We run gait training for people who cannot move their legs, in our own clinics and in partner hospitals, and we build and maintain our own equipment. We need a wearable walking exoskeleton with powered hips and knees, and a pair of forearm crutches to go with it. The wearer gets in while seated, stands up, walks on level floors and sits down again, with a therapist beside them. One machine serves several patients a day, so it must be refitted quickly with simple tools.

If power or control fails, the wearer must not collapse. A helper must still be able to free any powered joint by hand. A stop control must lie within reach of wearer and helper. The machine is used indoors, wiped with disinfectant and sometimes splashed. Assessment to IEC 60601-1 follows.

This is a premium product: safety and fit come before price. Our workshop machines and forms metal, moulds and prints plastics, sews and wires. Regular suppliers cast, forge, extrude, coat and make circuit boards.

| Need | Target or limit |
|---|---|
| Volume | 30 a year |
| Wearer | up to 80 kg |
| Hip to knee / knee to ankle | 390–450 / 340–400 mm |
| Width over both thighs | 300–380 mm |
| Calf girth / shoe width | up to 400 / 100 mm |
| Hip and knee torque | 52 Nm rated, 110 Nm peak |
| Joint speed | 120°/s at rated torque |
| Hip swing | 95° forward, 20° back |
| Knee / ankle swing | 0–90° / 12° each way |
| Supply | 36 V, 165 W average, 1.5 h a charge |
| Mass | 19 kg worn, 0.6 kg each crutch |
| Width without crutches | 700 mm |
| Crutch grip height | 750–950 mm |

The designer's answer:

**What the legs must carry**

I start with the swing leg. A leg of an 80 kg wearer weighs about 13 kg, centred 0.38 m below the hip. I allow 7 kg for the machine's leg at 0.4 m. Held level, that is (13 × 0.38 + 7 × 0.4) × 9.81 = 76 Nm; at a 40° step it is 49 Nm, so 52 Nm rated is sensible. Standing up is worse. Wearer and machine weigh about 1,000 N. If that acts 0.2 m behind the knees, each knee needs 1,000 × 0.2 / 2 = 100 Nm. The 110 Nm peak covers that only while the lever stays under 0.22 m. With the trunk upright the weight lies further back, so the wearer must lean forward and use the crutches.

With the crutches taking the rest, the ankle sees 800 N at the ball of the foot, 125 mm ahead: 100 Nm. Driving it would take two more drives. The motor, brake, reducer and main bearing of one drive weigh 1.07 kg before any housing, and they would swing at the end of the leg. I leave the ankle sprung, with firm stops. The wearer gets no push-off and balances on the crutches.

**A drive that lies flat on the leg**

All four joints get the same drive. A flat 36 V brushless motor gives 0.5 Nm at 3,000 rpm. Mounted straight behind a 100:1 reducer it would give 0.5 × 100 × 0.7 = 35 Nm, which is too little. The reducer in its base and cap, the motor and the brake would also stack to 34 + 27 + 14 = 75 mm before an encoder or a cover. So the motor sits beside the reducer, 124.7 mm away, and a toothed belt on 20 and 30 teeth adds 1.5:1. The total is 150:1, which gives 52 Nm at 20 rpm, or 120°/s. The housing is 70 mm deep. At peak torque the belt pulls 1.05 Nm / 15.9 mm = 66 N.

The reducer is a short strain-wave set, 17 mm long, whose stated peak is the 110 Nm I need. One crossed-roller ring, 70 × 86 × 8 mm, takes thrust, radial load and tilt, where ball bearings would need a spaced pair. Three 3 mm dowels pass the peak torque to the output: 110 / 0.0165 / 3 = 2.2 kN each, or 314 MPa in shear. They must share that load, so their holes are reamed through flexspline, disc and flange while the three are screwed together. The price is that these three are replaced as a set.

A worm gear would hold the joint without power, but a helper could not move it. I use a spring-applied brake of 0.6 Nm on the motor shaft. It holds 0.6 × 150 = 90 Nm at the joint without counting friction, and a cord through the cover releases it. A hardened 8 mm pin in a closed slot stops each joint one degree beyond its working range.

**From the joints into the body**

The frame is 7075-T6, which yields at about 500 MPa. Thigh and shank are bars sliding in milled rails. Two M5 screws clamp each bar, and an index screw sets steps of 10 mm over 80 mm. At the waist, an 8 × 60 mm arm runs back from each hip and turns into a rail behind the wearer. The hip's torque twists that rear run: 110,000 / (0.305 × 60 × 8²) = 94 MPa of shear, about 163 MPa equivalent. I therefore clamp the arm under a cap and keep its index holes inside the clamp, so that the twisted length stays plain.

The knee's reaction lands on the shin 112 mm below the axis: 110 / 0.112 = 980 N. The shin arm is 6 mm thick and 64 mm wide at its root, so with a lever of about 80 mm it sees 980 × 80 / 384 = 204 MPa. It tapers to 24 mm as the moment falls. A thin rolled shell spreads the force.

A fixed hoop round the thigh would force the wearer to step through it. Instead, a bar in front of each thigh unlatches with a knob and swings down, so that a seated wearer can put in one leg after the other. Cloth cuffs with hook and loop take up the difference in girth.

**The foot**

Two small springs work through arms 17.5 mm long. At level each is squeezed from 38 to 31.5 mm at 15 N/mm, which gives about 1.7 Nm. A limp foot with its shoe and tray needs about 2 kg × 9.81 × 0.06 m = 1.2 Nm, so the toe stays up in swing. In stance, lands in the ankle housing take the 100 Nm. Four M5 screws pass it to the foot tray at about 1.2 kN each.

A welded tray would lose its temper at the foot of the wall, where the stress is highest. I mill floor and walls in one. The floor is 4 mm thick, and the wall that carries the ankle is 5 mm.

**Processes for thirty machines**

Thirty of each handed drive base would not repay casting patterns, and the bearing seats would need boring anyway, so the bases are milled from plate. Brackets are laser-cut, then bent or rolled. Drive covers and back case are vacuum-formed ABS, which asks for draft and generous radii but only simple tools. Grips, arm cuffs, midsoles and crutch boxes are printed in nylon powder, because sixty of each a year would not repay moulds. Motors, brakes, reducers, bearings, belts, battery, switches and plugs are bought.

**Power, stopping and cables**

The mean draw asks for 165 × 1.5 = 248 Wh; a 36 V, 7 Ah pack holds 252 Wh. Each leg has its own fuse, relay and transistor switch. The stop button has three contacts: one turns off the transistors, one drops the relays and one cuts the brakes' own supply. The brakes therefore close without firmware. The button sits on the left wall of the back unit, clear of a backrest.

A power cable and a data cable run to each hip and loop on to the knee. Sockets have a flat, so that each elbow plug points the right way. A thin lead serves three force sensors in each sole.

**Putting it together**

Each drive is built from its output side: roller ring and flange, bearing ring, reducer, input cap, rail, motor and belt, brake, then electronics. Shank, foot and thigh join next, then the waist arms go into the rail, and harness and back unit follow. For service, three screws free a drive cover, and, with the shank let out, the ankle springs come out from above without opening the ankle.

**Check against the brief**

- Volume: the processes suit thirty machines and no part needs a hard mould, but the workshop's hours are still to be added up.
- Wearer of 80 kg: to be tested. The frame stresses worked above stay under half of yield. Fatigue of the shin arm, waist arm and foot tray must be worked out before release.
- Hip to knee 380–460 mm, knee to ankle 330–410 mm: met.
- Width over the thighs, 295–385 mm at the indexed settings: met.
- Calf: the shell leaves a radius of 67 mm inside cloth and foam, 421 mm round: met. Shoe: 111.5 mm between the walls: met.
- Rated torque and speed: not shown. At 120°/s, 0.5 × 150 × 0.7 = 52.5 Nm leaves 1%, and the 70% efficiency is assumed. It must be measured on a warm drive; if it is lower, the motor must be stronger. The reducer's life at that load is to be tested. The 110 Nm peak is available only up to about 50°/s; to be tested.
- Hip 110° forward and 25° back, knee 0–105°, ankle 15° each way: met.
- 1.5 h: missed once the pack has aged. 252 / 165 = 1.53 h leaves nothing for an ageing pack. Worn to 80% it runs only 1.2 h, so it must start with 248 / 0.8 = 310 Wh, or 8.6 Ah, and weigh about 0.25 kg more. The back case and the power board hem in the present battery cage, so the back unit must be rearranged to take it. Whether walking draws no more than 165 W has yet to be measured.
- Mass: missed. Pieces and wires come to about 23.5 kg with crutches, against 20.2 kg. A crutch must also be weighed alone against its 0.6 kg. The four braked drives are the first place to save. Their bought parts weigh only 4 × 1.07 = 4.3 kg, so they will not yield the whole excess, which the larger pack raises to 3.3 + 0.25 = 3.55 kg and stronger brakes raise further. Release waits for the clinics' answer: can they accept it?
- Width: met, about 620 mm at the widest setting.
- Grip height 730–1,005 mm, set by a pin in holes every 25 mm: met.
- Holding without power: missed. The brake's 90 Nm is below the 100 Nm that each knee needs in standing up, and below the 110 Nm peak, so a wearer caught halfway up from a chair depends on gear friction and the crutches. Before release the brake must hold the peak by itself, which takes more than 110 / 150 = 0.73 Nm, with a margin to be worked out. It will weigh more, and its fit under the cover must be checked, as must the reducer and all that carries the joint's torque, from the waist arm to the shin arm. The model still has the 0.6 Nm brakes, the 7 Ah pack and the back unit as first arranged.
- Freeing a joint by hand: to be tested. Every drive has a release cord, but the gearing's friction remains.
- Quick refitting: to be tested. A complete change of lengths and width means 22 screws, all with hex keys.
- Standing up, walking and sitting down: to be tested once the boards' firmware is written, which is no part of this model.
- Reach of the stop button, seated entry, disinfectant, splashes and IEC 60601-1: to be tested. First the cord holes in the covers and the vents in the pack plate need shielding from water, and cuffs, belts and pads need a wipeable surface; the model has neither.
- Price: not costed.

design.py (build123d, millimetres) builds the pieces and their assembly, and ends with product, the parts list, where each made piece names the folder of its shop programs. Its other words: bodies: what moves as one, the first standing still; joins: how the copies of a body hold; joints: a tree, each at 0 in the pose drawn; stops: copies that meet at the end of a range; couples: gears, screws, belts and cables; followers: pushed along until they touch; springs: their two ends; cables: drawn only; order: each copy with the way it comes from, and how far; show: about six seconds of the product at work; carries: the load of its use; yearly: how many are made in a year; spec: the ratings, loads, sizes and flows of such a product; drives: what moves each axis; balances: it walks, flies, swims or balances; harnesses: wires and cables with their ends, holds and runs, cut to length; tolerances: datums, sizes and fits that matter, by piece. Part 1 of 4:

FILE: design.py
"""AIDER walking exoskeleton: driven and braked hips and knees, sprung ankles, back unit, harness and two forearm crutches."""

import math
from collections import defaultdict, namedtuple
from functools import cache

from build123d import *


# Leg pieces have their origin on a joint's axis: y runs up the link, z outward from the inner face of the drive base,
# and x forward on the right leg. Waist pieces have y up from the hip axes.

# ---- Skeleton and stance
THIGH, SHANK, ANKLE_HEIGHT = 420, 370, 95
HIP_HALF_WIDTH = 192
SPLAY = 3.5  # the legs run inward
TRUNK_LEAN, HIP_FLEXION, KNEE_FLEXION = 12, 7, 6
RANGE = {"hip": (-25, 110), "knee": (0, 105), "ankle": (-15, 15)}
LENGTH_TRAVEL = 40  # each way
WIDTH_RANGE = (-2, 45)  # each side: 291 to 385 between the thigh pads


def sin(angle):
    return math.sin(math.radians(angle))


def cos(angle):
    return math.cos(math.radians(angle))


def tan(angle):
    return math.tan(math.radians(angle))


def circle_of(diameter, count, start=0):
    return [(diameter / 2 * cos(start + 360 * k / count), diameter / 2 * sin(start + 360 * k / count)) for k in range(count)]


def pairs(x, *ys):
    return [(side * x, y) for y in ys for side in (-1, 1)]


FOOT_CANT = math.degrees(math.asin(sin(SPLAY) * cos(TRUNK_LEAN)))
ANKLE_FLEXION = math.degrees(math.atan(tan(TRUNK_LEAN) / cos(SPLAY))) - HIP_FLEXION + KNEE_FLEXION

# ---- Threads (ISO 261), clearance holes (ISO 273) and screw heads
PITCH = {3: 0.5, 4: 0.7, 5: 0.8, 6: 1.0, 7: 0.5, 8: 0.75, 9: 0.6, 12: 1.0, 14: 1.0, 19: 1.0, 22: 1.0}
CLEAR = {3: 3.4, 4: 4.5, 5: 5.5, 6: 6.6}
CAP_HEAD = {3: 5.5, 4: 7, 5: 8.5, 6: 10}
BUTTON_HEAD = {3: 5.7, 4: 7.6, 5: 9.5, 6: 10.5}
LEAD_IN = 0.5
SLIP = 0.04  # off a pilot's diameter
REAM_STOCK = 0.2
DOWEL_POSITION = {"rail": 0.02, "ankle": 0.015}  # the zone for each of two dowel holes that are reamed in one set-up

# ---- Drive housing
HOUSING_WIDTH, HOUSING_DEPTH, HOUSING_CORNER = 120, 70, 48
HOUSING_END = {"hip": 310, "knee": 280}
FLOOR, RIM_WALL, THICK_WALL, POCKET_CORNER = 2, 4, 8.5, 5.5
RIM_TOP = 18
LIP_TOP, LIP_INSET, LUG_TOP, LUG_LENGTH, END_LUG = 21, 2.8, 27, 16, 10
SHELF_TOP, SHELF_D, BOSS_D, BOSS_TOP, THICK_WALL_END = 10, 112, 90, 23, -78
RIB_WIDTH = 16  # two ribs, as high as the sockets' pad, carry the pull of the rail's upper screws into the shelf
COVER_WALL, COVER_DRAFT, COVER_SHOULDER, COVER_BEVEL, SHOULDER_R, CREASE_R = 2, 3, 46, 43, 22, 7
COVER_SCREW_Y, COVER_SCREW_Z, COVER_SEAM = -62, 23, 0.3
GASKET, GASKET_SEATED = 2, 1.5  # under all that bears on the free side of a formed shell
BADGE_D, GLUE_LINE, RECESS, PANEL_WIDTH, PANEL_TOP, PANEL_MARGIN, RECESS_DRAFT = 56, 0.15, 0.8, 42, -50, 58, 45
SOCKET_Z = 9.5
EDGE_SOCKETS = {"hip": {"power in": -53, "data in": -70}, "knee": {}}  # along the rear edge
# On the inner face, clear of a seat and of the shortest thigh at full flexion
FACE_SOCKETS = {"hip": {"data out": (-47, -243), "power out": (-41, -261)}, "knee": {"power in": (-43, -58), "data in": (-43, -75)}}
OUTLET_PAD_X, OUTLET_PAD_Y, SOCKET_PAD_TOP = -32, (-271, -222), 6
SOCKET_THREAD = {"power": 12, "data": 9}  # push-pull sizes 1B and 0B
# One flat on each socket and in its hole sets the key, and so turns the elbow plug by this angle
SOCKET_FLAT, SOCKET_CLOCK = {"power": 0.8, "data": 0.6}, {"hip": 40, "knee": 45}
SOCKET_PLAY, SOCKET_CORNER, RING_NUT = 0.1, 3.1, 2.5
SOCKET_DEPTH, SOCKET_FLANGE, PLUG_LENGTH = 15, 1.5, 22
ELBOW_START, ELBOW_R, ELBOW_BOOT, ELBOW_ANGLE = 7, 8, 10, {"angled": 45, "elbow": 90}
FOOT_SOCKET_Z, FOOT_SOCKET_D = 33, 7
DRAIN_X, DRAIN_RISE, DRAIN_D = 36, 18, 3.4
CORD_D, CORD_HOLE, CORD_EXIT = 2, 3, {"hip": (16, -243), "knee": (16, -170)}

# ---- Output: crossed-roller ring 70 x 86 x 8 and short strain-wave set, size 25
ROLLER_BORE, ROLLER_D, ROLLER_Z = 70, 86, (1, 9)
RING_D, RING_THICK, RING_CIRCLE, RING_HOLES, RING_START = 112, 9.4, 100, 12, {"hip": 0, "knee": 15}
RING_SEAT, RING_COUNTERBORE, RING_RECESS = -3, 8, {"hip": 180, "knee": 210}  # where the screw heads lie; the recess in degrees
# The dowel lies 10 or 15 degrees from a screw: a ring goes on in one position, and only on its own kind of base
RING_DOWEL, RING_DOWEL_ANGLE = (5, 12), {"hip": 170, "knee": 180}
CLAMP_GAP = 0.2  # under bearing ring and clamp disc, so that they still nip a roller ring that is 0.12 under size
SEAL_BORE, SEAL_D, SEAL_WIDTH, SEAL_GRIP = 75, 82, 4, 0.4
STOP_SLOT, STOP_SLOT_DEPTH, STOP_OVERRUN = 8.4, 4, 1  # the pin meets the ends of its slot a degree beyond the range
DOWEL_D, STOP_PIN_D, STOP_PIN_SEAT, STOP_PIN_LENGTH = 6, 8, 7.97, 14
WEB_BORE, WEB_UNDERSIDE = 67, 12.5
SPLINE_D, SPLINE_Z, SPLINE_SCREWS = 85, (19, 29), circle_of(75, 12, 15)
CUP_D, CUP_Z, CUP_BOSS_D, CUP_BOSS, CUP_PILOT, CUP_SCREWS = 62, 12, 40, 3, 20, circle_of(30, 9)
WAVE_Z, WAVE_BORE, WAVE_SCREWS = (22, 27), 20, circle_of(28, 4, 45)
CUP_DOWELS, CUP_DOWEL, CUP_DOWEL_SEAT = circle_of(33, 3, 20), (3, 12), 2.97  # they alone bear the peak torque, at 2.2 kN each
DISC_SCREWS, FLANGE_HOLES, FLANGE_HOLE_D = circle_of(63, 6, 15), circle_of(54, 6), 11
REDUCER_RATIO = 100
LINK_SCREWS, LINK_PILOT, LINK_PILOT_HEIGHT = circle_of(54, 6, 30), 40, 2
LINK_SMALL_HOLES = circle_of(68, 6) + [(0, 0)]
LINK_POCKETS, LINK_POCKET_D = circle_of(62, 6, 180)[:4], 16

# ---- Input shaft, belt stage and motor
SHAFT_D, SHAFT_BORE, SHAFT_TOP, SHAFT_FLANGE_D, SHAFT_FLANGE_TOP = 12, 7, 57, 38, 30
BALL_D, BALL_WIDTH, BALL_Z, SPACER_D, SPACER_WIDTH = 21, 5, (33, 40.5), 14.5, 2.5  # bearing 6801
CAP_D, CAP_LIP, CAP_RIM_TOP, CAP_ROOF, CAP_ROOF_D, CAP_NECK_D, CAP_TOP = 90, 26, 34, (30.8, 36), 68, 27, 47.3
CAP_DISH_D, CAP_DISH_DEPTH = 52, 3
WASHER, WASHER_WAVES, WASHER_FREE, WASHER_ROOM, WASHER_BITE = (16, 20.5, 0.3), 3, 1.2, 0.5, 0.1  # the wave washer that preloads both bearings
CIRCLIP_D, CIRCLIP_BORE, CIRCLIP_THICK, CIRCLIP_GROOVE = 21.8, 18.4, 0.5, 0.6  # the ring has no lugs to meet the shaft
BELT_PITCH, BELT_LENGTH, BELT_WIDTH, BELT_THICK, BELT_Z = 5, 375, 10, 1.7, 40  # HTD 5M
PULLEY_TEETH = {"motor": 20, "input": 30}
PULLEY_D = {k: n * BELT_PITCH / math.pi - 1.14 for k, n in PULLEY_TEETH.items()}
GROOVE_WIDTH, GROOVE_DEPTH, TEETH_Z = 3.3, 2.2, (39.5, 50.5)
HUB_D, HUB_TOP, SET_SCREW_Z, SET_SCREW_ANGLES, FLAT_DEPTH = 22, 57.5, {"input": 54.5, "motor": 45}, (0, -90), 0.5
MOTOR_Y, MOTOR_D, MOTOR_Z, MOTOR_SHAFT, MOTOR_PILOT = -124.7, 90, (4, 31), 10, 26
MOTOR_SCREWS, MOTOR_POSTS, POST_D, MOTOR_PLATE = circle_of(50, 4, 45), pairs(40, -35, 35), 10, 3
TIE_EAR, TIE_SLOT_X, LEAD_WINDOW = (104, 18), 47.5, (36.5, -14)
BRAKE_D, BRAKE_Z, BRAKE_EAR, BRAKE_POSTS = 48, (51, 65), (9, 3), circle_of(57, 3, 90)
BRAKE_HUB_D, BRAKE_DISC_D, BRAKE_DISC_Z = 14, 36, (54, 56)
LEVER_Z, LEVER_RING, LEVER_ARM, LEVER_WIDTH, LEVER_SWING = (59, 61), (30, 38), 35, 7, 40  # the brake's hand release
ROD_D, ROD_END_D, ROD_TOP, MAGNET_D, MAGNET_HEIGHT, MAGNET_SEAT = 6, 5, 58, 4, 2, 1.5  # 1.4 from the sensor: 53 mT
ENCODER_POSTS, ENCODER_POST_HEIGHT = pairs(18, 24), 25
PCB = 1.6
SERVO_Y, SERVO_Z, SERVO_SIZE, SERVO_HOLES = -204, 8, (92, 56), pairs(41, -23, 23)
HEAT_PAD_Y, HEAT_PAD_SIZE, HEAT_PAD_SEATED = -199, (56, 12, 1.5), 1.2

# ---- Links and their length clamps
BAR_WIDTH, BAR_Z, FLANGE_D = 50, (-20, -10), 90
RAIL_WIDTH, RAIL_TOP, RAIL_LIP, RAIL_BOSS, RAIL_WEB = 60, -62, -13, -21, -5.5
CLAMP_Y = {"hip": -224, "knee": -206}  # the upper clamp screw
CLAMP_X, CLAMP_STAGGER, BAR_OVERLAP, RAIL_RUN = 12, 18, 24, 70
INDEX_DROP, INDEX_PITCH, INDEX_D = 60, 10, 4.2
HEAD_SEAT, CLAMP_SEAT = -13.5, -12.5  # floors of the counterbores in the bars
NUT_PLATE, NUT_PLATE_WAIST = (34, 32, 5), 18
RAIL_THREAD, RAIL_ROOF = 7, 4
RAIL_SCREWS, RAIL_DOWELS = pairs(21.5, -70, -172, -250), {"hip": [(0, -70), (0, -166)], "knee": [(0, -70), (0, -148)]}

# ---- Cuffs
CUFF_X, CUFF_Y, CUFF_HEIGHT, CUFF_R = {"hip": 0, "knee": -14}, {"hip": -140, "knee": -112}, {"hip": 84, "knee": 104}, {"hip": 72, "knee": 54}
CUFF_FLAT, CLOTH, FOAM = 32, 2, 8
BRACKET = {"hip": 5, "knee": 6}  # either has about 100 MPa under the rated torque, 205 under the peak and 245 against the locked brake
CUFF_TAB, CUFF_FLAP, CUFF_LAP = 12, 25, 145  # the lap; all but the tab in degrees
CUFF_TONGUE, PAD_GAP = {"hip": CUFF_LAP, "knee": 95}, {"hip": 10, "knee": 65}  # degrees
TAPE, TAPE_WIDTH = 2, 50  # hook and loop, closed
CUFF_SCREWS = pairs(9.5, -11, 11)
CLOTH_HOLE, CLOTH_SQUEEZE, CUFF_WASHER, BELT_WASHER = 12, 0.4, (18, 1.8), (30, 1.5)
WING_Y, WING_SCREWS, WING_HOLES, BRACKET_HOLE = (-176, -76), pairs(20, -86), [(46, -122), (46, -160)], 6
SHIN_REAR, SHIN_ARM_WRAP, SHIN_ARM_TAIL, SHIN_ARM_ROOT, SHIN_ARM_TIP = -20, 95, 40, 64, 24
# Inside cloth and foam the shell has the radius of the thickest calf, 67; its end flares away from the shin
SHELL, SHELL_R, SHELL_WRAP, SHELL_FLARE, SHELL_LIP = 1.5, 77, 100, (40, 12), 9
SHELL_HEIGHT, SHELL_HOLE_Y, SHELL_HOLE_ANGLE = 84, 32, 50

# ---- Front bars: each swings down about its hub; seated, that opens 203 to 293 between them, with the waist's width
FRONT_BAR, FRONT_BAR_Y, FRONT_BAR_END, STUB_TOP = 4, (-166, -102), -160, -96
GATE_Y, GATE_Z, GATE_SWING, KNOB_Z = -126, -65, 90, -143
BUMPER_D, BUMPER_BORE, BUMPER_HEIGHT, KNOB_D, KNOB_HEIGHT = 48, 38, 11, 40, 18
JOURNAL_D, SLEEVE_D, BUMPER_FLOOR, GATE_PLAY, GATE_END_PLAY = 20, 24, 4, 0.1, 0.4
NOTCH_FLOOR, NOTCH_RIM, GATE_LUG, NOTCH_RELIEF = 20, 26, 31, 6  # from the hub's axis, and a radius
TONGUE, LATCH_WIDTH, LATCH_SPAN, LATCH_TRAVEL, LATCH_PIN, LATCH_PIN_X = 12, 40, (42, 88), 7, (5, 10), 57

# ---- Ankle and foot
ANKLE_END_D, ANKLE_PIN_D, ANKLE_PIN_SEAT, ANKLE_PIN_LENGTH = 58, 12, 11.97, 26
ANKLE_CASE_WIDTH, ANKLE_CASE_TOP, ANKLE_CASE_Z, ANKLE_POCKET_Z = 54, 41, 14, 7
ANKLE_SCREWS = pairs(5, 18, 29)
ANKLE_DOWELS, ANKLE_DOWEL = pairs(19.5, -14), (5, 16)  # they take the force on the lands into the bar
# One bush in the bar and one in the case, 22 apart: 35 MPa when the wearer stands on the sole's edge
BUSH_D, BUSH_BORE, BUSH_LENGTH, BUSH_SEAT, BUSH_FLANGE_D, BUSH_FLANGE = 14, 12.06, 5, 5.3, 18, 2.1
STEM_WIDTH, STEM_THICK, STEM_Z, STEM_BEND, STEM_BEND_R, STEM_LENGTH = 22, 12, -1.5, 42, 100, 87
STEM_FOOT, STEM_SCREWS = (50, 26), pairs(19.5, 15, 28)  # along the foot, above the floor
SPRING_X, SPRING_D, SPRING_WIRE, SPRING_COILS, SPRING_TOP, NOSE_R, NOSE_Y, NOSE_ARM = 17.5, 12.4, 2, 9.5, 36, 3.5, -1, 5
# Each spring is captive on its plug, and works only on its side of level: 15 N/mm, 96 to 164 N, 410 to 700 MPa.
# That holds a limp foot level against 1.7 Nm, and resists a forward lean with up to 2.8 Nm
SPRING_FREE = 38
SPRING_SEAT, SPRING_PLUG, SPRING_PLUG_LENGTH, PLUG_FLOOR, PLUG_THREAD = 2, 14, 10, 3, 8
GUIDE_D, GUIDE_LENGTH, GUIDE_HEAD, GUIDE_THREAD = 4, 25, (6, 3), 4.5  # shoulder screw
ANKLE_STOP_Y = -9.5  # where the two lands begin that end the stem's swing
HEEL, TOE, FOOT_WIDTH, HEEL_R, TOE_R, BALL_OF_FOOT = -85, 185, 120, 50, 42, 115  # the tray takes a sole of 110
SOLE, FOOT_PLATE = 2, 4  # 150 MPa in the plate when the wearer rolls over its toe
MIDSOLE, MIDSOLE_ROOF, INSOLE, INSOLE_WIDTH, INSOLE_INSET = 8, 2.5, 1.5, 72, 7
WALL_THICK, WALL_HEIGHT, WALL_END, WALL_NOSE_R = 5, 30, 107, 18
INNER_WALL, FLOOR_FILLET = 3.5, 3
WALL_LEAN, WALL_RUN_OUT = 7, 30
STRAP_X, STRAP_Z, STRAP_WIDTH, WEBBING = 60, 27, 50, 1.5
SENSORS, SENSOR_D, SENSOR_HEIGHT, SENSOR_BUTTON = [(-52, 0), (125, -20), (125, 20)], 20, 5, 8
FOOT_BOARD_X, FOOT_BOARD_SIZE, BOARD_TAPE, FOOT_LEAD_X, CHANNEL, THROAT = 45, (36, 26), 0.5, -29.5, 8, 5
GROMMET_D, GROMMET_BORE, GROMMET_Z = 7, 4, 10

# ---- Waist
ARM_Y, ARM_THICK, ARM_R, ARM_SIDE, ARM_BACK, ARM_FRONT, ARM_END = (114, 174), 8, 64, 184, -177.5, -32, 6
ARM_TAIL = (24, 20)  # length of the taper, width at its end
BLOCK_X, BLOCK_Y, BLOCK_INSIDE, BLOCK_REAR, BLOCK_OUTSIDE, BLOCK_BEVEL = (-84, 52), (108, 190), 185, 201, 210, -30
LINK_TOP = 180
BLOCK_LINK_SCREWS, BLOCK_ARM_SCREWS = pairs(14, 120, 164), [(x, y) for x in (-74, -44) for y in (124, 164)]
CABLE_CLAMP_X, CABLE_CLAMP, CABLE_SEATS = -96, (24, 16, 10), {"power": (-7, 6.2), "data": (6.5, 4.4)}  # place, cable diameter
WAIST_RAIL_LENGTH, WAIST_RAIL_LIP, WAIST_RAIL_X = 236, 10, (-190.5, -173)
WAIST_Y = sum(ARM_Y) / 2
LIP_ROWS = (ARM_Y[0] - WAIST_RAIL_LIP / 2, ARM_Y[1] + WAIST_RAIL_LIP / 2)
# A cap clamps each arm in the rail, so that the twisted length is plain: 78 MPa under the rated torque, 166 under the peak
WIDTH_CAP_SPAN, WIDTH_CAP, WIDTH_CAP_GAP, WIDTH_SCREWS = (75, 114), 6, 0.8, [(x, y) for x in (89, 100) for y in LIP_ROWS]
WIDTH_INDEX, WIDTH_STEP, WIDTH_PIN, WIDTH_PIN_AT = 65, 9, (5, 12), 12
SPINE_SCREWS, PACK_SCREWS = pairs(42, *LIP_ROWS), pairs(111, *LIP_ROWS)
SPINE_THICK = 8  # 175 MPa at the rail under the peak torque of both hips
SPINE_SIDE, SPINE_WINDOW = [(50, -8), (57, 100), (57, 118), (50, 248)], [(34, 4), (25, 100), (25, 118), (34, 236)]  # half width, height
PACK_BUFFERS, BUFFER_D, BUFFER_HEIGHT = pairs(42, 36), 20, 18
BACK_PAD_WIDTH, BACK_PAD_Y, BACK_PAD_THICK = 166, (-70, 296), 3  # it leaves the width screws free
BELT_BACK = WAIST_RAIL_X[1] + SPINE_THICK + BACK_PAD_THICK
BELT_HALF_WIDTH, BELT_CORNER = 166, 70
HIP_BELT_Y, HIP_BELT_FRONT, CHEST_BELT_Y, CHEST_FRONT = (-44, 106), 40, (194, 264), 45
HIP_FLAP_TOP = 190  # the belt's sides rise between the wearer and the hip blocks
LAP_Y, LAP_FRONT, BUCKLE = (48, 86), 70, (70, 50, 12)
HARNESS_SCREWS = pairs(42, 10, 230)
SHOULDER_SPREAD, SHOULDER_SLANT, SHOULDER_STRAP_THICK = 126, 15, 2  # each strap's plane leans inward from here at the hips' height
LADDER_LOCK, LADDER_LOCK_Y, LADDER_BARS, CHEST_LAP = (36, 60, 8), 237, 20, 90

# ---- Back unit
PACK_PLATE, CASE_WALL, CASE_FLANGE = 1.2, 2, 14
FORMING_SPREAD = 0.3  # the walls come out thicker and the flange thinner
CASE_ROWS = [(0, 142, -38, 236, 50), (92, 136, 2, 230, 50), (126, 108, 68, 204, 36)]  # height, half width, bottom, top, corner
CASE_SCREWS = pairs(CASE_ROWS[0][1] + CASE_FLANGE / 2, 19, 99, 179)
BATTERY, BATTERY_Y, BATTERY_PAD, CAGE_WALL, CAGE_SCREWS = (190, 70, 42), 29, 1, 2.5, pairs(105, -24, 24)
# Soft foam fills the room beside and over the pack; cells that swell by 8 % take 3.4 of it
CAGE_SIDE_ROOM, CAGE_HEAD_ROOM, BATTERY_BAND, BATTERY_CUSHION = 1.5, 9, (12, 2), (180, 60, 12)
TIE_BRIDGE_X, TIE_BRIDGE_Z, TIE_BRIDGE = -31, 42, 4.5
STANDOFF_HEIGHT, STANDOFF_D, CLINCH_HOLE = 8, 4.2, 5.4
POWER_Y, POWER_SIZE, POWER_HOLES = 106, (190, 66), pairs(90, -28, 28) + [(-15, -28), (-15, 28)]
MAIN_Y, MAIN_SIZE, MAIN_HOLES = 174, (100, 52), pairs(45, -21, 21)
CASE_SOCKETS, CASE_SOCKET_Z = {"power": 128, "data": 148}, 30
# On the left wall, where the wearer's hand and a helper reach them and a backrest does not: height above the hips, hole
CONTROLS, CONTROL_Z = {"Stop button": (82, 22.5), "Main switch": (123, 19.5), "Status lamp": (147, 8.5), "Charge socket": (167, 12.5)}, 58
SWITCH_PLATE_WIDTH, SWITCH_PLATE_Y, SWITCH_PLATE = 36, (62, 180), 1.5  # spreads a blow on the stop button

# ---- Crutches: z up the tube from the tip, x along the grip
CRUTCH_STANCE = {"right": (345, -399, 141, 17.4, 0), "left": (377, 208, 191, 15.2, 12)}  # tip x, y; heading, lean, twist
CRUTCH_ASIDE = 300
TIP_D, TIP_HEIGHT, TIP_EDGE, TIP_FLOOR = 42, 52, 6, 14
TUBE_D, INNER_TUBE_D, TUBE_WALL = 22, 19, 1.2
LOWER_TUBE_TOP, MAIN_TUBE_START, BEND_START, BEND_R, BEND_ANGLE, UPPER_RUN = 670, 405, 945, 100, 12, 102
HEIGHT_HOLES, BUTTON_D, BUTTON_HOLE = [465 + 25 * k for k in range(12)], 6, 6.1
LOWER_TUBE_HOLES = (HEIGHT_HOLES[0], HEIGHT_HOLES[4])  # the grip stands 730 to 1005 high
FOREARM_TUBE, FOREARM_HOLES = (54, 197), [77, 52, 27]  # along the upper run: the cuff's top is 325, 300 or 275 above the grip
CUFF_PIN_Z = 180
COLLAR_D, COLLAR_LENGTH, COLLAR_LIP = 28, 20, 4
GRIP_Z, GRIP_D, GRIP_LENGTH, GRIP_SLEEVE, GRIP_BORE = 905, 33, 118, (845, 938), 12
# The lower screw crosses the tube sideways, where the hand's load does not stress it
GRIP_CROSS_SCREW, GRIP_BOX_SCREW, BOX_PEG_Z, WIRE_HOLE, GRIP_SPACER_D, GRIP_HOLLOW = 855, 929, 866, 6, 6, (21, 40, 96)
BOX_Z, BOX_WIDTH, BOX_X, BOX_WALL = (838, 962), 38, (-34, -15), 2
BOX_LID_SCREWS, CRUTCH_BOARD_Z, CRUTCH_BOARD_SIZE = (845, 955), 900, (28, 96)
CRUTCH_BOARD_HOLES, CRUTCH_BOARD_X, CRUTCH_KEYS = [(-10.5, -44.5), (10.5, 44.5)], -22, (-34, -22, -10)
CRUTCH_LAMPS, LIGHT_PIPE = pairs(12, 17, 24, 31, 38), (3, 9)  # one row for the charge, one for three modes and a fault
ARM_CUFF_BORE, ARM_CUFF_WALL, ARM_CUFF_Z, ARM_CUFF_GAP, CUFF_SOCKET_Z = 88, 3, (208, 266), 44, 162
ARM_CUFF_X = 60  # tube and socket lie outside the forearm's passage
ARM_CUFF_FLARE, ARM_CUFF_FORK, ARM_CUFF_TAB, ARM_CUFF_STUD, ARM_CUFF_STUD_ANGLE = (4, 22), (24, 8), 16, 7, 30


# ======== Features that several pieces share


def holes(points, diameter, z0, z1, mode=Mode.SUBTRACT):
    with Locations(*[(x, y, (z0 + z1) / 2) for x, y in points]):
        Cylinder(diameter / 2, abs(z1 - z0), mode=mode)


def bosses(points, diameter, z0, z1):
    holes(points, diameter, z0, z1, Mode.ADD)


def block(xs, ys, zs, mode=Mode.ADD):
    with Locations((sum(xs) / 2, sum(ys) / 2, sum(zs) / 2)):
        Box(*(abs(b - a) for a, b in (xs, ys, zs)), mode=mode)


def cross_hole(at, along, diameter, depth, mode=Mode.SUBTRACT):
    with Locations(Plane(at, z_dir=along)):
        Cylinder(diameter / 2, depth, align=(Align.CENTER, Align.CENTER, Align.MIN), mode=mode)


def blind_thread(at, along, size, depth):
    """A tapped hole with two pitches of core hole under the thread."""
    cross_hole(at, along, size, depth)
    cross_hole(at, along, size - PITCH[size], depth + 2 * PITCH[size])


def blind_seat(at, along, size, depth):
    """A reamed hole with its drilled hole running on under it."""
    cross_hole(at, along, size, depth)
    cross_hole(at, along, size - REAM_STOCK, depth + 1)


def countersinks(points, size, z, way):
    """ISO 10642 seats in the face at z, which looks along way."""
    head = 2.24 * size
    with Locations(*[Plane((x, y, z), z_dir=(0, 0, -way)) for x, y in points]):
        Cone(head / 2, size / 2, (head - size) / 2, align=(Align.CENTER, Align.CENTER, Align.MIN), mode=Mode.SUBTRACT)


def raise_sketch(sketch, z0, z1, mode=Mode.ADD):
    extrude(Pos(0, 0, z0) * sketch, amount=z1 - z0, dir=(0, 0, 1), mode=mode)


def rounded(xs, ys, radius):
    with BuildSketch() as sketch:
        with Locations((sum(xs) / 2, sum(ys) / 2)):
            RectangleRounded(abs(xs[1] - xs[0]), abs(ys[1] - ys[0]), radius)
    return sketch.sketch


def about(size, middle=0):
    return middle - size / 2, middle + size / 2


def outline(points, radius=0):
    with BuildSketch() as sketch:
        with BuildLine():
            Polyline(*points, close=True)
        make_face()
        if radius:
            fillet(sketch.vertices(), radius)
    return sketch.sketch


def symmetric(side, radius):
    return outline(side + [(-x, y) for x, y in reversed(side)], radius)


def chamfered(profile):
    """(radius, z) corners of a profile of (diameter, z); a third number is a chamfer."""
    points = [Vector(p[0] / 2, p[1]) for p in profile]
    corners = []
    for k, (p, given) in enumerate(zip(points, profile)):
        neighbours = (points[k - 1], points[(k + 1) % len(points)])
        corners += [p + (q - p).normalized() * given[2] for q in neighbours] if len(given) > 2 else [p]
    return [(p.X, p.Y) for p in corners]


def turn(profile, mode=Mode.ADD):
    revolve(Plane.XZ * outline(chamfered(profile)), Axis.Z, mode=mode)


def turned(profile):
    with BuildPart() as part:
        turn(profile)
    return part.part


def ring(bore, diameter, z0, z1):
    return turned([(bore, z0), (diameter, z0), (diameter, z1), (bore, z1)])


def mirrored(piece, plane=Plane.YZ):
    with BuildPart() as part:
        add(piece)
        mirror(about=plane, mode=Mode.REPLACE)
    return part.part


def band_stations(band):
    """(x, z, heading) at the start, middle and end of each move of a strip's middle line.
    A band is (thickness, start, moves); a move is a length, or (angle, inner radius)."""
    thickness, (x, z, heading), moves = band
    for move in moves:
        if isinstance(move, tuple):
            radius = math.copysign(move[1] + thickness / 2, move[0])
            turns = [heading + move[0] * share for share in (0, 0.5, 1)]
            stations = [(x + radius * (sin(a) - sin(heading)), z - radius * (cos(a) - cos(heading)), a) for a in turns]
        else:
            stations = [(x + move * share * cos(heading), z + move * share * sin(heading), heading) for share in (0, 0.5, 1)]
        yield stations
        x, z, heading = stations[-1]


def bend_strip(band, y0, y1):
    """A strip of even thickness, bent in the XZ plane, from y0 to y1."""
    runs = list(band_stations(band))
    sides = [[[(x - half * sin(a), z + half * cos(a)) for x, z, a in run] for run in runs] for half in about(band[0])]
    with BuildSketch() as section:
        with BuildLine():
            for side in sides:
                for points, move in zip(side, band[2]):
                    ThreePointArc(*points) if isinstance(move, tuple) else Line(points[0], points[2])
            Line(sides[0][0][0], sides[1][0][0])
            Line(sides[0][-1][2], sides[1][-1][2])
        make_face()
    extrude(Plane.XZ.offset(-y0) * section.sketch, amount=y1 - y0, dir=(0, 1, 0))


def strip(band, y0, y1):
    with BuildPart() as part:
        bend_strip(band, y0, y1)
    return part.part


def board(size, screws=(), hole=3.2, thickness=PCB):
    with BuildPart() as part:
        raise_sketch(rounded(about(size[0]), about(size[1]), 2), 0, thickness)
        if screws:
            holes(screws, hole, 0, thickness)
    return part.part


CENTRE = [(0, 0)]

# ======== Drive housing


def housing_outline(end, inset=0):
    half = HOUSING_WIDTH / 2 - inset
    with BuildSketch() as sketch:
        Rectangle(2 * half, end - inset, align=(Align.CENTER, Align.MAX))
        fillet(sketch.vertices().group_by(Axis.Y)[0], HOUSING_CORNER - inset)
        Circle(half)
    return sketch.sketch


def ring_clock(joint):
    """Where the upper link stands in the housing at the middle of the range."""
    return 90 + sum(RANGE[joint]) / 2 * (1 if joint == "knee" else -1)


def ring_screws(joint, clock=0):
    return circle_of(RING_CIRCLE, RING_HOLES, clock + RING_START[joint])


def ring_turn(joint, f):
    return 90 + f * (ring_clock(joint) - 90)


def ring_dowel(joint, clock=0):
    return circle_of(RING_CIRCLE, 1, clock + RING_DOWEL_ANGLE[joint])


def on_cover(joint, heading, z):
    """A plane on the cover's outside: on its front (0), rear (180) or lower end (270)."""
    inset = (z - RIM_TOP) * tan(COVER_DRAFT)
    at = (0, inset - HOUSING_END[joint], z) if heading == 270 else ((HOUSING_WIDTH / 2 - inset) * cos(heading), COVER_SCREW_Y, z)
    return Plane(at, z_dir=(cos(heading) * cos(COVER_DRAFT), sin(heading) * cos(COVER_DRAFT), sin(COVER_DRAFT)))


def cover_screws(joint):
    return [on_cover(joint, heading, COVER_SCREW_Z) for heading in (0, 180, 270)]


def socket_seats(joint, f=1):
    """Planes on the outside of a right (1) or left (-1) base."""
    edge = {use: Plane(Pos(-f * HOUSING_WIDTH / 2, y, SOCKET_Z) * Rot(0, -f * 90, 0)) for use, y in EDGE_SOCKETS[joint].items()}
    return edge | {use: Plane(Pos(f * x, y, 0) * Rot(180, 0, f * SOCKET_CLOCK[joint])) for use, (x, y) in FACE_SOCKETS[joint].items()}


def socket_hole(kind):
    radius = SOCKET_THREAD[kind] / 2 + SOCKET_PLAY
    with BuildSketch() as sketch:
        Circle(radius)
        with Locations((0, SOCKET_FLAT[kind] - radius)):
            Rectangle(2 * radius, radius, align=(Align.CENTER, Align.MAX), mode=Mode.SUBTRACT)
        fillet(sketch.vertices().group_by(Axis.Y)[0], SOCKET_CORNER)
    return sketch.sketch


@cache
def drive_base(joint):
    end, half = HOUSING_END[joint], HOUSING_WIDTH / 2
    narrow = half - THICK_WALL
    posts = [(x, MOTOR_Y + y) for x, y in MOTOR_POSTS]
    board_posts = [(x, SERVO_Y + y) for x, y in SERVO_HOLES]
    ribs, rib_end = [about(RIB_WIDTH, x) for x, _ in RAIL_SCREWS[:2]], RAIL_SCREWS[0][1] - RIB_WIDTH / 2
    with BuildSketch() as bay:
        with Locations((0, THICK_WALL_END)):
            Rectangle(2 * (half - RIM_WALL), end - RIM_WALL + THICK_WALL_END, align=(Align.CENTER, Align.MAX))
        fillet(bay.vertices().group_by(Axis.Y)[0], HOUSING_CORNER - RIM_WALL)
        fillet(bay.vertices().group_by(Axis.Y)[-1], POCKET_CORNER)
        Rectangle(2 * narrow, -MOTOR_Y, align=(Align.CENTER, Align.MAX))
        with Locations((0, THICK_WALL - end - LUG_LENGTH / 2)):  # the wall swells under the lower lug
            Circle(LUG_LENGTH / 2, mode=Mode.SUBTRACT)
        fillet([bay.vertices().sort_by_distance(corner)[0] for corner in pairs(LUG_LENGTH / 2, RIM_WALL - end)], POCKET_CORNER)
    with BuildSketch() as deep_bay:
        add(bay.sketch)
        Circle(SHELF_D / 2, mode=Mode.SUBTRACT)
        fillet(deep_bay.vertices().group_by(Axis.Y)[-1], POCKET_CORNER)
    with BuildSketch() as floor:
        add(deep_bay.sketch)
        for rib in ribs:
            add(rounded(rib, (rib_end, 0), POCKET_CORNER), mode=Mode.SUBTRACT)
        if joint == "hip":  # a low pad takes the outlets
            add(rounded((-HOUSING_WIDTH, OUTLET_PAD_X), OUTLET_PAD_Y, POCKET_CORNER), mode=Mode.SUBTRACT)
            fillet([floor.vertices().sort_by_distance((RIM_WALL - half, y))[0] for y in OUTLET_PAD_Y], POCKET_CORNER)
        else:  # one runs from the rear rib to a motor post, and takes the inlets
            x, y = posts[2][0] + POCKET_CORNER, posts[2][1] - POCKET_CORNER
            add(rounded((-HOUSING_WIDTH, x), (y, 0), POCKET_CORNER), mode=Mode.SUBTRACT)
            add(rounded((-HOUSING_WIDTH, ribs[0][1]), (rib_end, 0), POCKET_CORNER), mode=Mode.SUBTRACT)
            fillet([floor.vertices().sort_by_distance(corner)[0] for corner in ((x, rib_end), (-half, y))], POCKET_CORNER)
        fillet(floor.vertices().filter_by_position(Axis.X, *about(RAIL_WIDTH)).filter_by_position(Axis.Y, -SHELF_D / 2, 0), POCKET_CORNER)
    with BuildPart() as part:
        raise_sketch(housing_outline(end), 0, RIM_TOP)
        raise_sketch(housing_outline(end, LIP_INSET), RIM_TOP, LIP_TOP)
        block(about(2 * (half - LIP_INSET)), about(LUG_LENGTH, COVER_SCREW_Y), (LIP_TOP, LUG_TOP))
        block(about(END_LUG), (LIP_INSET - end, THICK_WALL + 1 - end), (LIP_TOP, LUG_TOP))
        raise_sketch(bay.sketch, SHELF_TOP, LUG_TOP, Mode.SUBTRACT)
        holes(CENTRE, 2 * (half - RIM_WALL), SHELF_TOP, LUG_TOP)
        raise_sketch(deep_bay.sketch, SOCKET_PAD_TOP, SHELF_TOP, Mode.SUBTRACT)
        raise_sketch(floor.sketch, FLOOR, SOCKET_PAD_TOP, Mode.SUBTRACT)
        bosses(CENTRE, BOSS_D, SHELF_TOP, BOSS_TOP)
        bosses(posts, POST_D, FLOOR, MOTOR_Z[1])
        bosses(board_posts, 7, FLOOR, SERVO_Z)
        raise_sketch(rounded(about(HEAT_PAD_SIZE[0]), about(HEAT_PAD_SIZE[1], HEAT_PAD_Y), 2), FLOOR, SERVO_Z - HEAT_PAD_SEATED)
        # Seats of the crossed-roller ring and of the circular spline, both H7
        turn([(0, 0), (ROLLER_D + 2 * LEAD_IN, 0), (ROLLER_D, LEAD_IN), (ROLLER_D, ROLLER_Z[1]), (SEAL_D, ROLLER_Z[1]), (SEAL_D, WEB_UNDERSIDE),
              (WEB_BORE, WEB_UNDERSIDE), (WEB_BORE, SPLINE_Z[0]), (SPLINE_D, SPLINE_Z[0]), (SPLINE_D, BOSS_TOP - LEAD_IN),
              (SPLINE_D + 2 * LEAD_IN, BOSS_TOP), (0, BOSS_TOP)], Mode.SUBTRACT)
        holes(SPLINE_SCREWS, 3, WEB_UNDERSIDE, SPLINE_Z[0])
        holes(ring_screws(joint, ring_clock(joint)), 4, 0, SHELF_TOP)
        holes(RAIL_DOWELS[joint], DOWEL_D, 0, FLOOR)
        holes(board_posts, 3, 0, SERVO_Z)
        holes(RAIL_SCREWS[:2], CLEAR[4], 0, SOCKET_PAD_TOP)
        holes(RAIL_SCREWS[2:], CLEAR[4], 0, FLOOR)
        holes([(DRAIN_X, DRAIN_RISE - end)], DRAIN_D, 0, FLOOR)
        for x, y in posts:
            blind_thread((x, y, MOTOR_Z[1]), (0, 0, -1), 4, 9)
        for seat in cover_screws(joint):
            cross_hole(seat.origin, -seat.z_dir, 3, THICK_WALL + 1)
        for use, seat in socket_seats(joint).items():
            extrude(seat * socket_hole(use.split()[0]), amount=SHELF_TOP, dir=-seat.z_dir, mode=Mode.SUBTRACT)
    return part.part


def handed_base(joint, f):
    base = drive_base(joint) if f > 0 else mirrored(drive_base(joint))
    with BuildPart() as part:
        add(base)
        holes(ring_dowel(joint, ring_turn(joint, f)), RING_DOWEL[0], 0, SHELF_TOP)
    return part.part


def make_right_hip_base():
    return handed_base("hip", 1)


def make_left_hip_base():
    return handed_base("hip", -1)


def make_right_knee_base():
    return handed_base("knee", 1)


def make_left_knee_base():
    return handed_base("knee", -1)


def cover_form(joint, wall=0):
    """The cover's outside or, a wall further in, its inside."""
    end, top = HOUSING_END[joint], HOUSING_DEPTH - wall
    shoulder = COVER_SHOULDER - wall * sin((COVER_BEVEL + COVER_DRAFT) / 2) / cos((COVER_BEVEL - COVER_DRAFT) / 2)
    with BuildPart() as part:
        extrude(Pos(0, 0, RIM_TOP) * housing_outline(end, wall), amount=shoulder - RIM_TOP, taper=COVER_DRAFT)
        extrude(part.faces().sort_by(Axis.Z)[-1], amount=top - shoulder, taper=COVER_BEVEL)
        fillet(part.edges().filter_by_position(Axis.Z, shoulder - 0.1, shoulder + 0.1), SHOULDER_R - wall)
        fillet(part.faces().sort_by(Axis.Z)[-1].edges(), CREASE_R - wall)
        spread = wall * tan((90 - RECESS_DRAFT) / 2)
        with BuildSketch(Plane.XY.offset(top - RECESS)):
            Circle(BADGE_D / 2 + 0.5 + spread)
            add(rounded(about(PANEL_WIDTH + 2 * spread), (PANEL_MARGIN - end - spread, PANEL_TOP + spread), 6 + spread))
        extrude(amount=RECESS + 0.2, taper=-RECESS_DRAFT, mode=Mode.SUBTRACT)
    return part.part


def cover(joint):
    outside, inside = cover_form(joint), cover_form(joint, COVER_WALL)
    with BuildPart() as part:
        add(outside)
        add(inside, mode=Mode.SUBTRACT)
        split(bisect_by=Plane.XY.offset(RIM_TOP + COVER_SEAM))
        for seat in cover_screws(joint):
            cross_hole(seat.origin + seat.z_dir, -seat.z_dir, CLEAR[3], COVER_WALL + 2)
        holes([CORD_EXIT[joint]], CORD_HOLE, COVER_SHOULDER, HOUSING_DEPTH)
        if joint == "knee":
            seat = on_cover(joint, 270, FOOT_SOCKET_Z)
            cross_hole(seat.origin + seat.z_dir, -seat.z_dir, FOOT_SOCKET_D + 0.2, COVER_WALL + 2)
    return part.part


def make_hip_cover():
    return cover("hip")


def make_knee_cover():
    return cover("knee")


def make_badge():
    with BuildPart() as part:
        bosses(CENTRE, BADGE_D, 0, 1)
    return part.part


# ======== Gearing

RING_PROFILE = [(SEAL_D, -SEAL_WIDTH - 1, LEAD_IN), (ROLLER_D, -SEAL_WIDTH - 1), (ROLLER_D, -RING_THICK), (RING_D, -RING_THICK, 0.3), (RING_D, -CLAMP_GAP),
                (ROLLER_D - SLIP, -CLAMP_GAP), (ROLLER_D - SLIP, ROLLER_Z[0], 0.3), (SEAL_D, ROLLER_Z[0])]
FLANGE_TOP = CUP_Z + CUP_BOSS - 0.5
FLANGE_PROFILE = [(0, -1), (LINK_PILOT, -1), (LINK_PILOT, BAR_Z[1], LEAD_IN), (SEAL_BORE, BAR_Z[1], 1), (SEAL_BORE, ROLLER_Z[0]), (ROLLER_BORE, ROLLER_Z[0]),
                  (ROLLER_BORE, ROLLER_Z[1] - CLAMP_GAP, LEAD_IN), (CUP_BOSS_D, ROLLER_Z[1] - CLAMP_GAP), (CUP_BOSS_D, ROLLER_Z[1]), (CUP_PILOT - SLIP, ROLLER_Z[1]),
                  (CUP_PILOT - SLIP, FLANGE_TOP, LEAD_IN), (0, FLANGE_TOP)]
DISC_PROFILE = [(CUP_PILOT, ROLLER_Z[1], LEAD_IN), (SEAL_BORE, ROLLER_Z[1]), (SEAL_BORE, CUP_Z), (CUP_PILOT, CUP_Z)]
WASHER_Z = BALL_Z[1] + BALL_WIDTH
CAP_PROFILE = [(SPLINE_D + SLIP, CAP_LIP, LEAD_IN), (CAP_D, CAP_LIP), (CAP_D, CAP_RIM_TOP, LEAD_IN), (CAP_ROOF_D, CAP_RIM_TOP), (CAP_ROOF_D, CAP_ROOF[1]),
               (CAP_NECK_D, CAP_ROOF[1]), (CAP_NECK_D, CAP_TOP, LEAD_IN), (17, CAP_TOP), (17, WASHER_Z + WASHER_ROOM), (BALL_D, WASHER_Z + WASHER_ROOM), (BALL_D, CAP_ROOF[0], 0.3),
               (64, CAP_ROOF[0]), (64, SPLINE_Z[1] + 1.2), (69.2, SPLINE_Z[1] + 1.2), (69.2, SPLINE_Z[1]), (SPLINE_D + SLIP, SPLINE_Z[1])]
SHAFT_PROFILE = [(SHAFT_BORE, WAVE_Z[1] - 3), (WAVE_BORE - SLIP, WAVE_Z[1] - 3, LEAD_IN), (WAVE_BORE - SLIP, WAVE_Z[1]), (SHAFT_FLANGE_D, WAVE_Z[1]),
                 (SHAFT_FLANGE_D, SHAFT_FLANGE_TOP), (SPACER_D, SHAFT_FLANGE_TOP), (SPACER_D, BALL_Z[0]), (SHAFT_D, BALL_Z[0]), (SHAFT_D, SHAFT_TOP, LEAD_IN), (SHAFT_BORE, SHAFT_TOP)]
SPACER_PROFILE = [(SHAFT_D + 0.1, 0), (SPACER_D, 0), (SPACER_D, SPACER_WIDTH), (SHAFT_D + 0.1, SPACER_WIDTH)]
PULLEY_PROFILE = {
    "input": [(30, TEETH_Z[0]), (PULLEY_D["input"], TEETH_Z[0]), (PULLEY_D["input"], TEETH_Z[1]), (51, TEETH_Z[1]), (51, TEETH_Z[1] + 1.2), (HUB_D, TEETH_Z[1] + 1.2),
              (HUB_D, HUB_TOP), (SHAFT_D + 0.03, HUB_TOP), (SHAFT_D + 0.03, WASHER_Z + SPACER_WIDTH, 0.3), (30, WASHER_Z + SPACER_WIDTH)],
    "motor": [(MOTOR_SHAFT, TEETH_Z[0] - 3, LEAD_IN), (35, TEETH_Z[0] - 3), (35, TEETH_Z[0]), (PULLEY_D["motor"], TEETH_Z[0]), (PULLEY_D["motor"], TEETH_Z[1]),
              (MOTOR_SHAFT, TEETH_Z[1])],
}
ROD_PROFILE = [(0, FLANGE_TOP - 8), (ROD_END_D + 0.03, FLANGE_TOP - 8, LEAD_IN), (ROD_END_D + 0.03, FLANGE_TOP), (ROD_D, FLANGE_TOP), (ROD_D, ROD_TOP),
               (MAGNET_D + 0.1, ROD_TOP), (MAGNET_D + 0.1, ROD_TOP - MAGNET_SEAT), (0, ROD_TOP - MAGNET_SEAT)]


def ring_slot(middle, span):
    with BuildSketch() as sketch:
        with BuildLine() as arc:
            CenterArc((0, 0), RING_CIRCLE / 2, middle - span / 2, span)
        SlotArc(arc.line.edge(), STOP_SLOT)
    return sketch.sketch


def bearing_ring(joint):
    """The link's stop pin runs in a closed slot, and meets its ends under the link, where no finger reaches."""
    low, high = RANGE[joint]
    with BuildPart() as part:
        turn(RING_PROFILE)
        raise_sketch(ring_slot(0, high - low + 2 * STOP_OVERRUN), -RING_THICK, STOP_SLOT_DEPTH - RING_THICK, Mode.SUBTRACT)
        raise_sketch(ring_slot(180, RING_RECESS[joint]), -RING_THICK, RING_SEAT, Mode.SUBTRACT)
        holes(ring_screws(joint), RING_COUNTERBORE, -RING_THICK, RING_SEAT)
        holes(ring_screws(joint), CLEAR[4], RING_SEAT, 0)
        holes(ring_dowel(joint), RING_DOWEL[0] + 0.2, RING_SEAT, 0)
    return part.part


def make_hip_bearing_ring():
    return bearing_ring("hip")


def make_knee_bearing_ring():
    return bearing_ring("knee")


def make_output_flange():
    with BuildPart() as part:
        turn(FLANGE_PROFILE)
        holes(LINK_SCREWS, 6, BAR_Z[1], ROLLER_Z[1])
        holes(CUP_SCREWS, 4, BAR_Z[1], ROLLER_Z[1])
        holes(CUP_DOWELS, CUP_DOWEL_SEAT, BAR_Z[1], ROLLER_Z[1])
        holes(FLANGE_HOLES, FLANGE_HOLE_D, BAR_Z[1], ROLLER_Z[1])
        holes(CENTRE, ROD_END_D, BAR_Z[1], FLANGE_TOP)
        for x, y in DISC_SCREWS:
            blind_thread((x, y, ROLLER_Z[1]), (0, 0, -1), 3, 8.5)
    return part.part

def make_clamp_disc():
    with BuildPart() as part:
        turn(DISC_PROFILE)
        holes(CUP_SCREWS, CLEAR[4], ROLLER_Z[1], CUP_Z)
        holes(CUP_DOWELS, CUP_DOWEL[0], ROLLER_Z[1], CUP_Z)
        holes(DISC_SCREWS, CLEAR[3], ROLLER_Z[1], CUP_Z)
        countersinks(DISC_SCREWS, 3, CUP_Z, 1)
    return part.part


def make_input_cap():
    with BuildPart() as part:
        turn(CAP_PROFILE)
        holes(CENTRE, CIRCLIP_D, BALL_Z[0] - CIRCLIP_GROOVE, BALL_Z[0])
        holes(SPLINE_SCREWS, CLEAR[3], SPLINE_Z[1], CAP_RIM_TOP)
        holes(ENCODER_POSTS, 3, *CAP_ROOF)
        turn([(CAP_NECK_D, CAP_ROOF[1] - CAP_DISH_DEPTH), (CAP_DISH_D, CAP_ROOF[1] - CAP_DISH_DEPTH), (CAP_DISH_D, CAP_ROOF[1]), (CAP_NECK_D, CAP_ROOF[1])], Mode.SUBTRACT)
    return part.part


def shaft_flat(diameter, start):
    block((diameter / 2 - FLAT_DEPTH, diameter), about(diameter), (start, SHAFT_TOP), Mode.SUBTRACT)


def make_input_shaft():
    with BuildPart() as part:
        turn(SHAFT_PROFILE)
        holes(WAVE_SCREWS, CLEAR[3], WAVE_Z[1], SHAFT_FLANGE_TOP)
        countersinks(WAVE_SCREWS, 3, SHAFT_FLANGE_TOP, 1)
        shaft_flat(SHAFT_D, TEETH_Z[1])
    return part.part


def make_spacer():
    return turned(SPACER_PROFILE)


def pulley(kind):
    with BuildSketch() as grooves:
        with PolarLocations(PULLEY_D[kind] / 2 - GROOVE_DEPTH + GROOVE_WIDTH, PULLEY_TEETH[kind]):
            SlotOverall(2 * GROOVE_WIDTH, GROOVE_WIDTH)
    with BuildPart() as part:
        turn(PULLEY_PROFILE[kind])
        raise_sketch(grooves.sketch, *TEETH_Z, Mode.SUBTRACT)
        for angle in SET_SCREW_ANGLES:
            cross_hole((0, 0, SET_SCREW_Z[kind]), (cos(angle), sin(angle), 0), 3, PULLEY_D[kind] / 2)
    return part.part


def make_input_pulley():
    return pulley("input")


def make_motor_pulley():
    return pulley("motor")


def make_motor_plate():
    """Its slots tension the belt; the motor's leads pass the windows, and each ear takes a cable tie."""
    x, y = MOTOR_POSTS[-1]
    with BuildPart() as part:
        with BuildSketch():
            RectangleRounded(2 * x + 12, 2 * y + 16, 6)
            RectangleRounded(*TIE_EAR, 3)
            Circle(MOTOR_PILOT / 2 + 0.1, mode=Mode.SUBTRACT)
            with Locations(*MOTOR_POSTS):
                SlotOverall(CLEAR[4] + 3, CLEAR[4], rotation=90, mode=Mode.SUBTRACT)
            with Locations(*MOTOR_SCREWS):
                Circle(CLEAR[4] / 2, mode=Mode.SUBTRACT)
            with Locations(*pairs(LEAD_WINDOW[0], 0)):
                SlotOverall(44, 10, rotation=90, mode=Mode.SUBTRACT)
            with Locations(*BRAKE_POSTS):
                Circle(STANDOFF_D / 2, mode=Mode.SUBTRACT)
            with Locations((0, 3 - y)):
                SlotOverall(56, 12, mode=Mode.SUBTRACT)
            with Locations(*pairs(TIE_SLOT_X, 0)):
                SlotOverall(10, 3, rotation=90, mode=Mode.SUBTRACT)
        extrude(amount=MOTOR_PLATE)
    return part.part


def make_encoder_rod():
    return turned(ROD_PROFILE)


ENCODER_OUTLINE = [(-23, 28.5), (-23, 18), (-10, 5), (-10, -34), (10, -34), (10, 5), (23, 18), (23, 28.5)]


def make_encoder_board():
    with BuildPart() as part:
        raise_sketch(outline(ENCODER_OUTLINE, 3), 0, PCB)
        holes(ENCODER_POSTS, 3.2, 0, PCB)
    return part.part


def make_servo_board():
    return board(SERVO_SIZE, SERVO_HOLES)


# ======== Links


def clamp_screws(joint):
    return [(-CLAMP_X, CLAMP_Y[joint]), (CLAMP_X, CLAMP_Y[joint] - CLAMP_STAGGER)]


def index_screw(joint):
    return -CLAMP_X, CLAMP_Y[joint] - INDEX_DROP


def bracket_screws(joint):
    """A rail serves on either leg."""
    middles = sorted({CUFF_X[joint], -CUFF_X[joint]})
    return [(middle + x, CUFF_Y[joint] + y) for middle in middles for x, y in CUFF_SCREWS] + (WING_SCREWS if joint == "hip" else [])


def rail(joint):
    clamp = CLAMP_Y[joint]
    boss_end, end = clamp + BAR_OVERLAP + LENGTH_TRAVEL + 1, clamp - RAIL_RUN
    with BuildSketch() as slots:
        with Locations(*clamp_screws(joint)):
            SlotOverall(2 * LENGTH_TRAVEL + 5.1, CLEAR[5], rotation=90)  # their ends stop the screws
    with BuildPart() as part:
        raise_sketch(rounded(about(RAIL_WIDTH), (end, RAIL_TOP), 4), RAIL_BOSS, 0)
        block(about(RAIL_WIDTH), (end, boss_end), (RAIL_BOSS, RAIL_LIP), Mode.SUBTRACT)
        raise_sketch(rounded(about(BAR_WIDTH + 0.2), (end - 10, boss_end), 3.2), RAIL_LIP, BAR_Z[1], Mode.SUBTRACT)
        raise_sketch(rounded(about(NUT_PLATE[0] + 1), about(NUT_PLATE[1] + 2 * LENGTH_TRAVEL + 2, clamp - CLAMP_STAGGER / 2), POCKET_CORNER), RAIL_WEB, 0, Mode.SUBTRACT)
        # Lightening pocket under the boss, which leaves a roof for the bracket's threads
        raise_sketch(rounded(about(RAIL_WIDTH - 6), (boss_end + 4, RAIL_TOP - 15), POCKET_CORNER), RAIL_BOSS + RAIL_THREAD, 0, Mode.SUBTRACT)
        if joint == "hip":  # it goes deeper between and beside them
            x, y = CUFF_SCREWS[-1]
            with BuildSketch() as deeper:
                add(rounded(about(RAIL_WIDTH - 6), (boss_end + 4, WING_SCREWS[0][1] - 6), POCKET_CORNER))
                add(rounded(about(2 * x + 11), (boss_end - 10, CUFF_Y[joint] + y + 6), POCKET_CORNER), mode=Mode.SUBTRACT)
                fillet([deeper.vertices().sort_by_distance(corner)[0] for corner in pairs(x + 5.5, boss_end + 4)], POCKET_CORNER)
            raise_sketch(deeper.sketch, RAIL_BOSS + RAIL_ROOF, 0, Mode.SUBTRACT)
        # And beside the nut plate, between the screws
        for span in ((RAIL_SCREWS[4][1] + 6, RAIL_SCREWS[2][1] - 6), (end + 4, RAIL_SCREWS[4][1] - 6)):
            raise_sketch(rounded(about(RAIL_WIDTH - 8), span, POCKET_CORNER), RAIL_WEB, 0, Mode.SUBTRACT)
        raise_sketch(slots.sketch, BAR_Z[1], RAIL_WEB, Mode.SUBTRACT)
        holes(RAIL_SCREWS[2:] + [index_screw(joint)], 4, RAIL_BOSS, 0)
        for x, y in RAIL_SCREWS[:2]:
            blind_thread((x, y, 0), (0, 0, -1), 4, 10)
        holes(RAIL_DOWELS[joint], DOWEL_D, RAIL_BOSS, 0)
        holes(bracket_screws(joint), 5, RAIL_BOSS, 0)
    return part.part


def make_thigh_rail():
    return rail("hip")


def make_shank_rail():
    return rail("knee")


NUT_PLATE_HOLES = [(-CLAMP_X, CLAMP_STAGGER / 2), (CLAMP_X, -CLAMP_STAGGER / 2)]


def make_nut_plate():
    with BuildPart() as part:
        with BuildSketch():
            SlotCenterPoint((0, 0), NUT_PLATE_HOLES[0], NUT_PLATE_WAIST)
            RectangleRounded(*NUT_PLATE[:2], 5, mode=Mode.INTERSECT)
        extrude(amount=NUT_PLATE[2])
        holes(NUT_PLATE_HOLES, 5, 0, NUT_PLATE[2])
    return part.part


def counterbores(points, size, seat=HEAD_SEAT):
    holes(points, CLEAR[size], *BAR_Z)
    holes(points, CAP_HEAD[size] + 1, BAR_Z[0], seat)


def bar(top, end_d):
    with BuildSketch() as sketch:
        Rectangle(BAR_WIDTH, top, align=(Align.CENTER, Align.MIN))
        Circle(end_d / 2)
        fillet(sketch.vertices().filter_by_position(Axis.Y, 1, top), 5.2)
    raise_sketch(sketch.sketch, *BAR_Z)


def output_end():
    """Pilot and screws for a drive's output flange, and the seat of the stop pin."""
    face = BAR_Z[1]
    turn([(0, face), (LINK_PILOT - SLIP, face), (LINK_PILOT - SLIP, face + LINK_PILOT_HEIGHT), (0, face + LINK_PILOT_HEIGHT)])
    holes(CENTRE, LINK_PILOT - 8, BAR_Z[0] + 3, face + LINK_PILOT_HEIGHT)
    holes(LINK_POCKETS, LINK_POCKET_D, BAR_Z[0] + 3, face)
    counterbores(LINK_SCREWS, 6)
    holes(LINK_SMALL_HOLES, INDEX_D, *BAR_Z)
    holes([(0, RING_CIRCLE / 2)], STOP_PIN_SEAT, *BAR_Z)


def sliding_end(joint, length):
    """Clamp screws and the two rows of index holes; a pocket on the hidden side saves weight."""
    clamp, index = length + CLAMP_Y[joint], length + index_screw(joint)[1]
    counterbores([(x, y + length) for x, y in clamp_screws(joint)], 5, CLAMP_SEAT)
    steps = range(-LENGTH_TRAVEL, LENGTH_TRAVEL + 1, INDEX_PITCH)
    holes([(-CLAMP_X, index + step) for step in steps] + [(CLAMP_X, index + step) for step in steps[:-2]], INDEX_D, *BAR_Z)
    rim, top = BAR_WIDTH / 2 - 5, clamp + BAR_OVERLAP - 4
    with BuildSketch() as pocket:
        for xs, low in ((about(11), index - INDEX_PITCH), ((-rim, rim), clamp + 8), ((-5.5, rim), clamp - CLAMP_STAGGER + 8)):
            add(rounded(xs, (low, top), 5.3))
    raise_sketch(pocket.sketch, BAR_Z[0] + 3, BAR_Z[1], Mode.SUBTRACT)


def make_thigh_bar():
    with BuildPart() as part:
        bar(THIGH + CLAMP_Y["hip"] + BAR_OVERLAP, FLANGE_D)
        output_end()
        sliding_end("hip", THIGH)
    return part.part


def make_shank_bar():
    with BuildPart() as part:
        bar(SHANK + CLAMP_Y["knee"] + BAR_OVERLAP, ANKLE_END_D)
        sliding_end("knee", SHANK)
        holes(CENTRE, BUSH_D, BAR_Z[1] - BUSH_SEAT, BAR_Z[1])
        holes(ANKLE_DOWELS, ANKLE_DOWEL[0], *BAR_Z)
        holes(ANKLE_SCREWS, CLEAR[4], *BAR_Z)
        countersinks(ANKLE_SCREWS, 4, BAR_Z[0], -1)
    return part.part


def make_hip_link():
    with BuildPart() as part:
        bar(LINK_TOP, FLANGE_D)
        output_end()
        counterbores(BLOCK_LINK_SCREWS, 5)
        for span in ((RING_CIRCLE / 2 + 10, BLOCK_Y[0] + 2), (BLOCK_LINK_SCREWS[0][1] + 9, BLOCK_LINK_SCREWS[-1][1] - 9)):
            raise_sketch(rounded(about(BAR_WIDTH - 18), span, POCKET_CORNER), BAR_Z[0], BAR_Z[1] - 4, Mode.SUBTRACT)
    return part.part


# ======== Cuffs

CUFF_FACE = {"hip": RAIL_BOSS - BRACKET["hip"], "knee": RAIL_BOSS - BRACKET["knee"] - SHELL}
FRONT_BAR_X = CUFF_FLAT / 2 + CUFF_R["hip"]
WING_REAR, BRACKET_R = -RAIL_WIDTH / 2, 28
THIGH_BRACKET_BAND = (BRACKET["hip"], (WING_REAR, RAIL_BOSS - BRACKET["hip"] / 2, 0),
                      [FRONT_BAR_X - BRACKET_R - WING_REAR, (-90, BRACKET_R), CUFF_FACE["hip"] - BRACKET_R - GATE_Z + GATE_LUG])
SHIN_BRACKET_BAND = (BRACKET["knee"], (SHIN_REAR, RAIL_BOSS - BRACKET["knee"] / 2, 0), [CUFF_FLAT / 2 - SHIN_REAR, (-SHIN_ARM_WRAP, SHELL_R + SHELL)])
SHIN_SHELL_BAND = (SHELL, (SHIN_REAR, CUFF_FACE["knee"] + SHELL / 2, 0), [CUFF_FLAT / 2 - SHIN_REAR, (-SHELL_WRAP, SHELL_R), 2, SHELL_FLARE, SHELL_LIP])
KNOB_X = GATE_Z - KNOB_Z


def gate_seat(f=1):
    """On the hub's axis in the bracket's front face: x along the shut bar, z forward."""
    return Plane((f * (FRONT_BAR_X + BRACKET["hip"]), GATE_Y, GATE_Z), x_dir=(0, 0, -1), z_dir=(f, 0, 0))
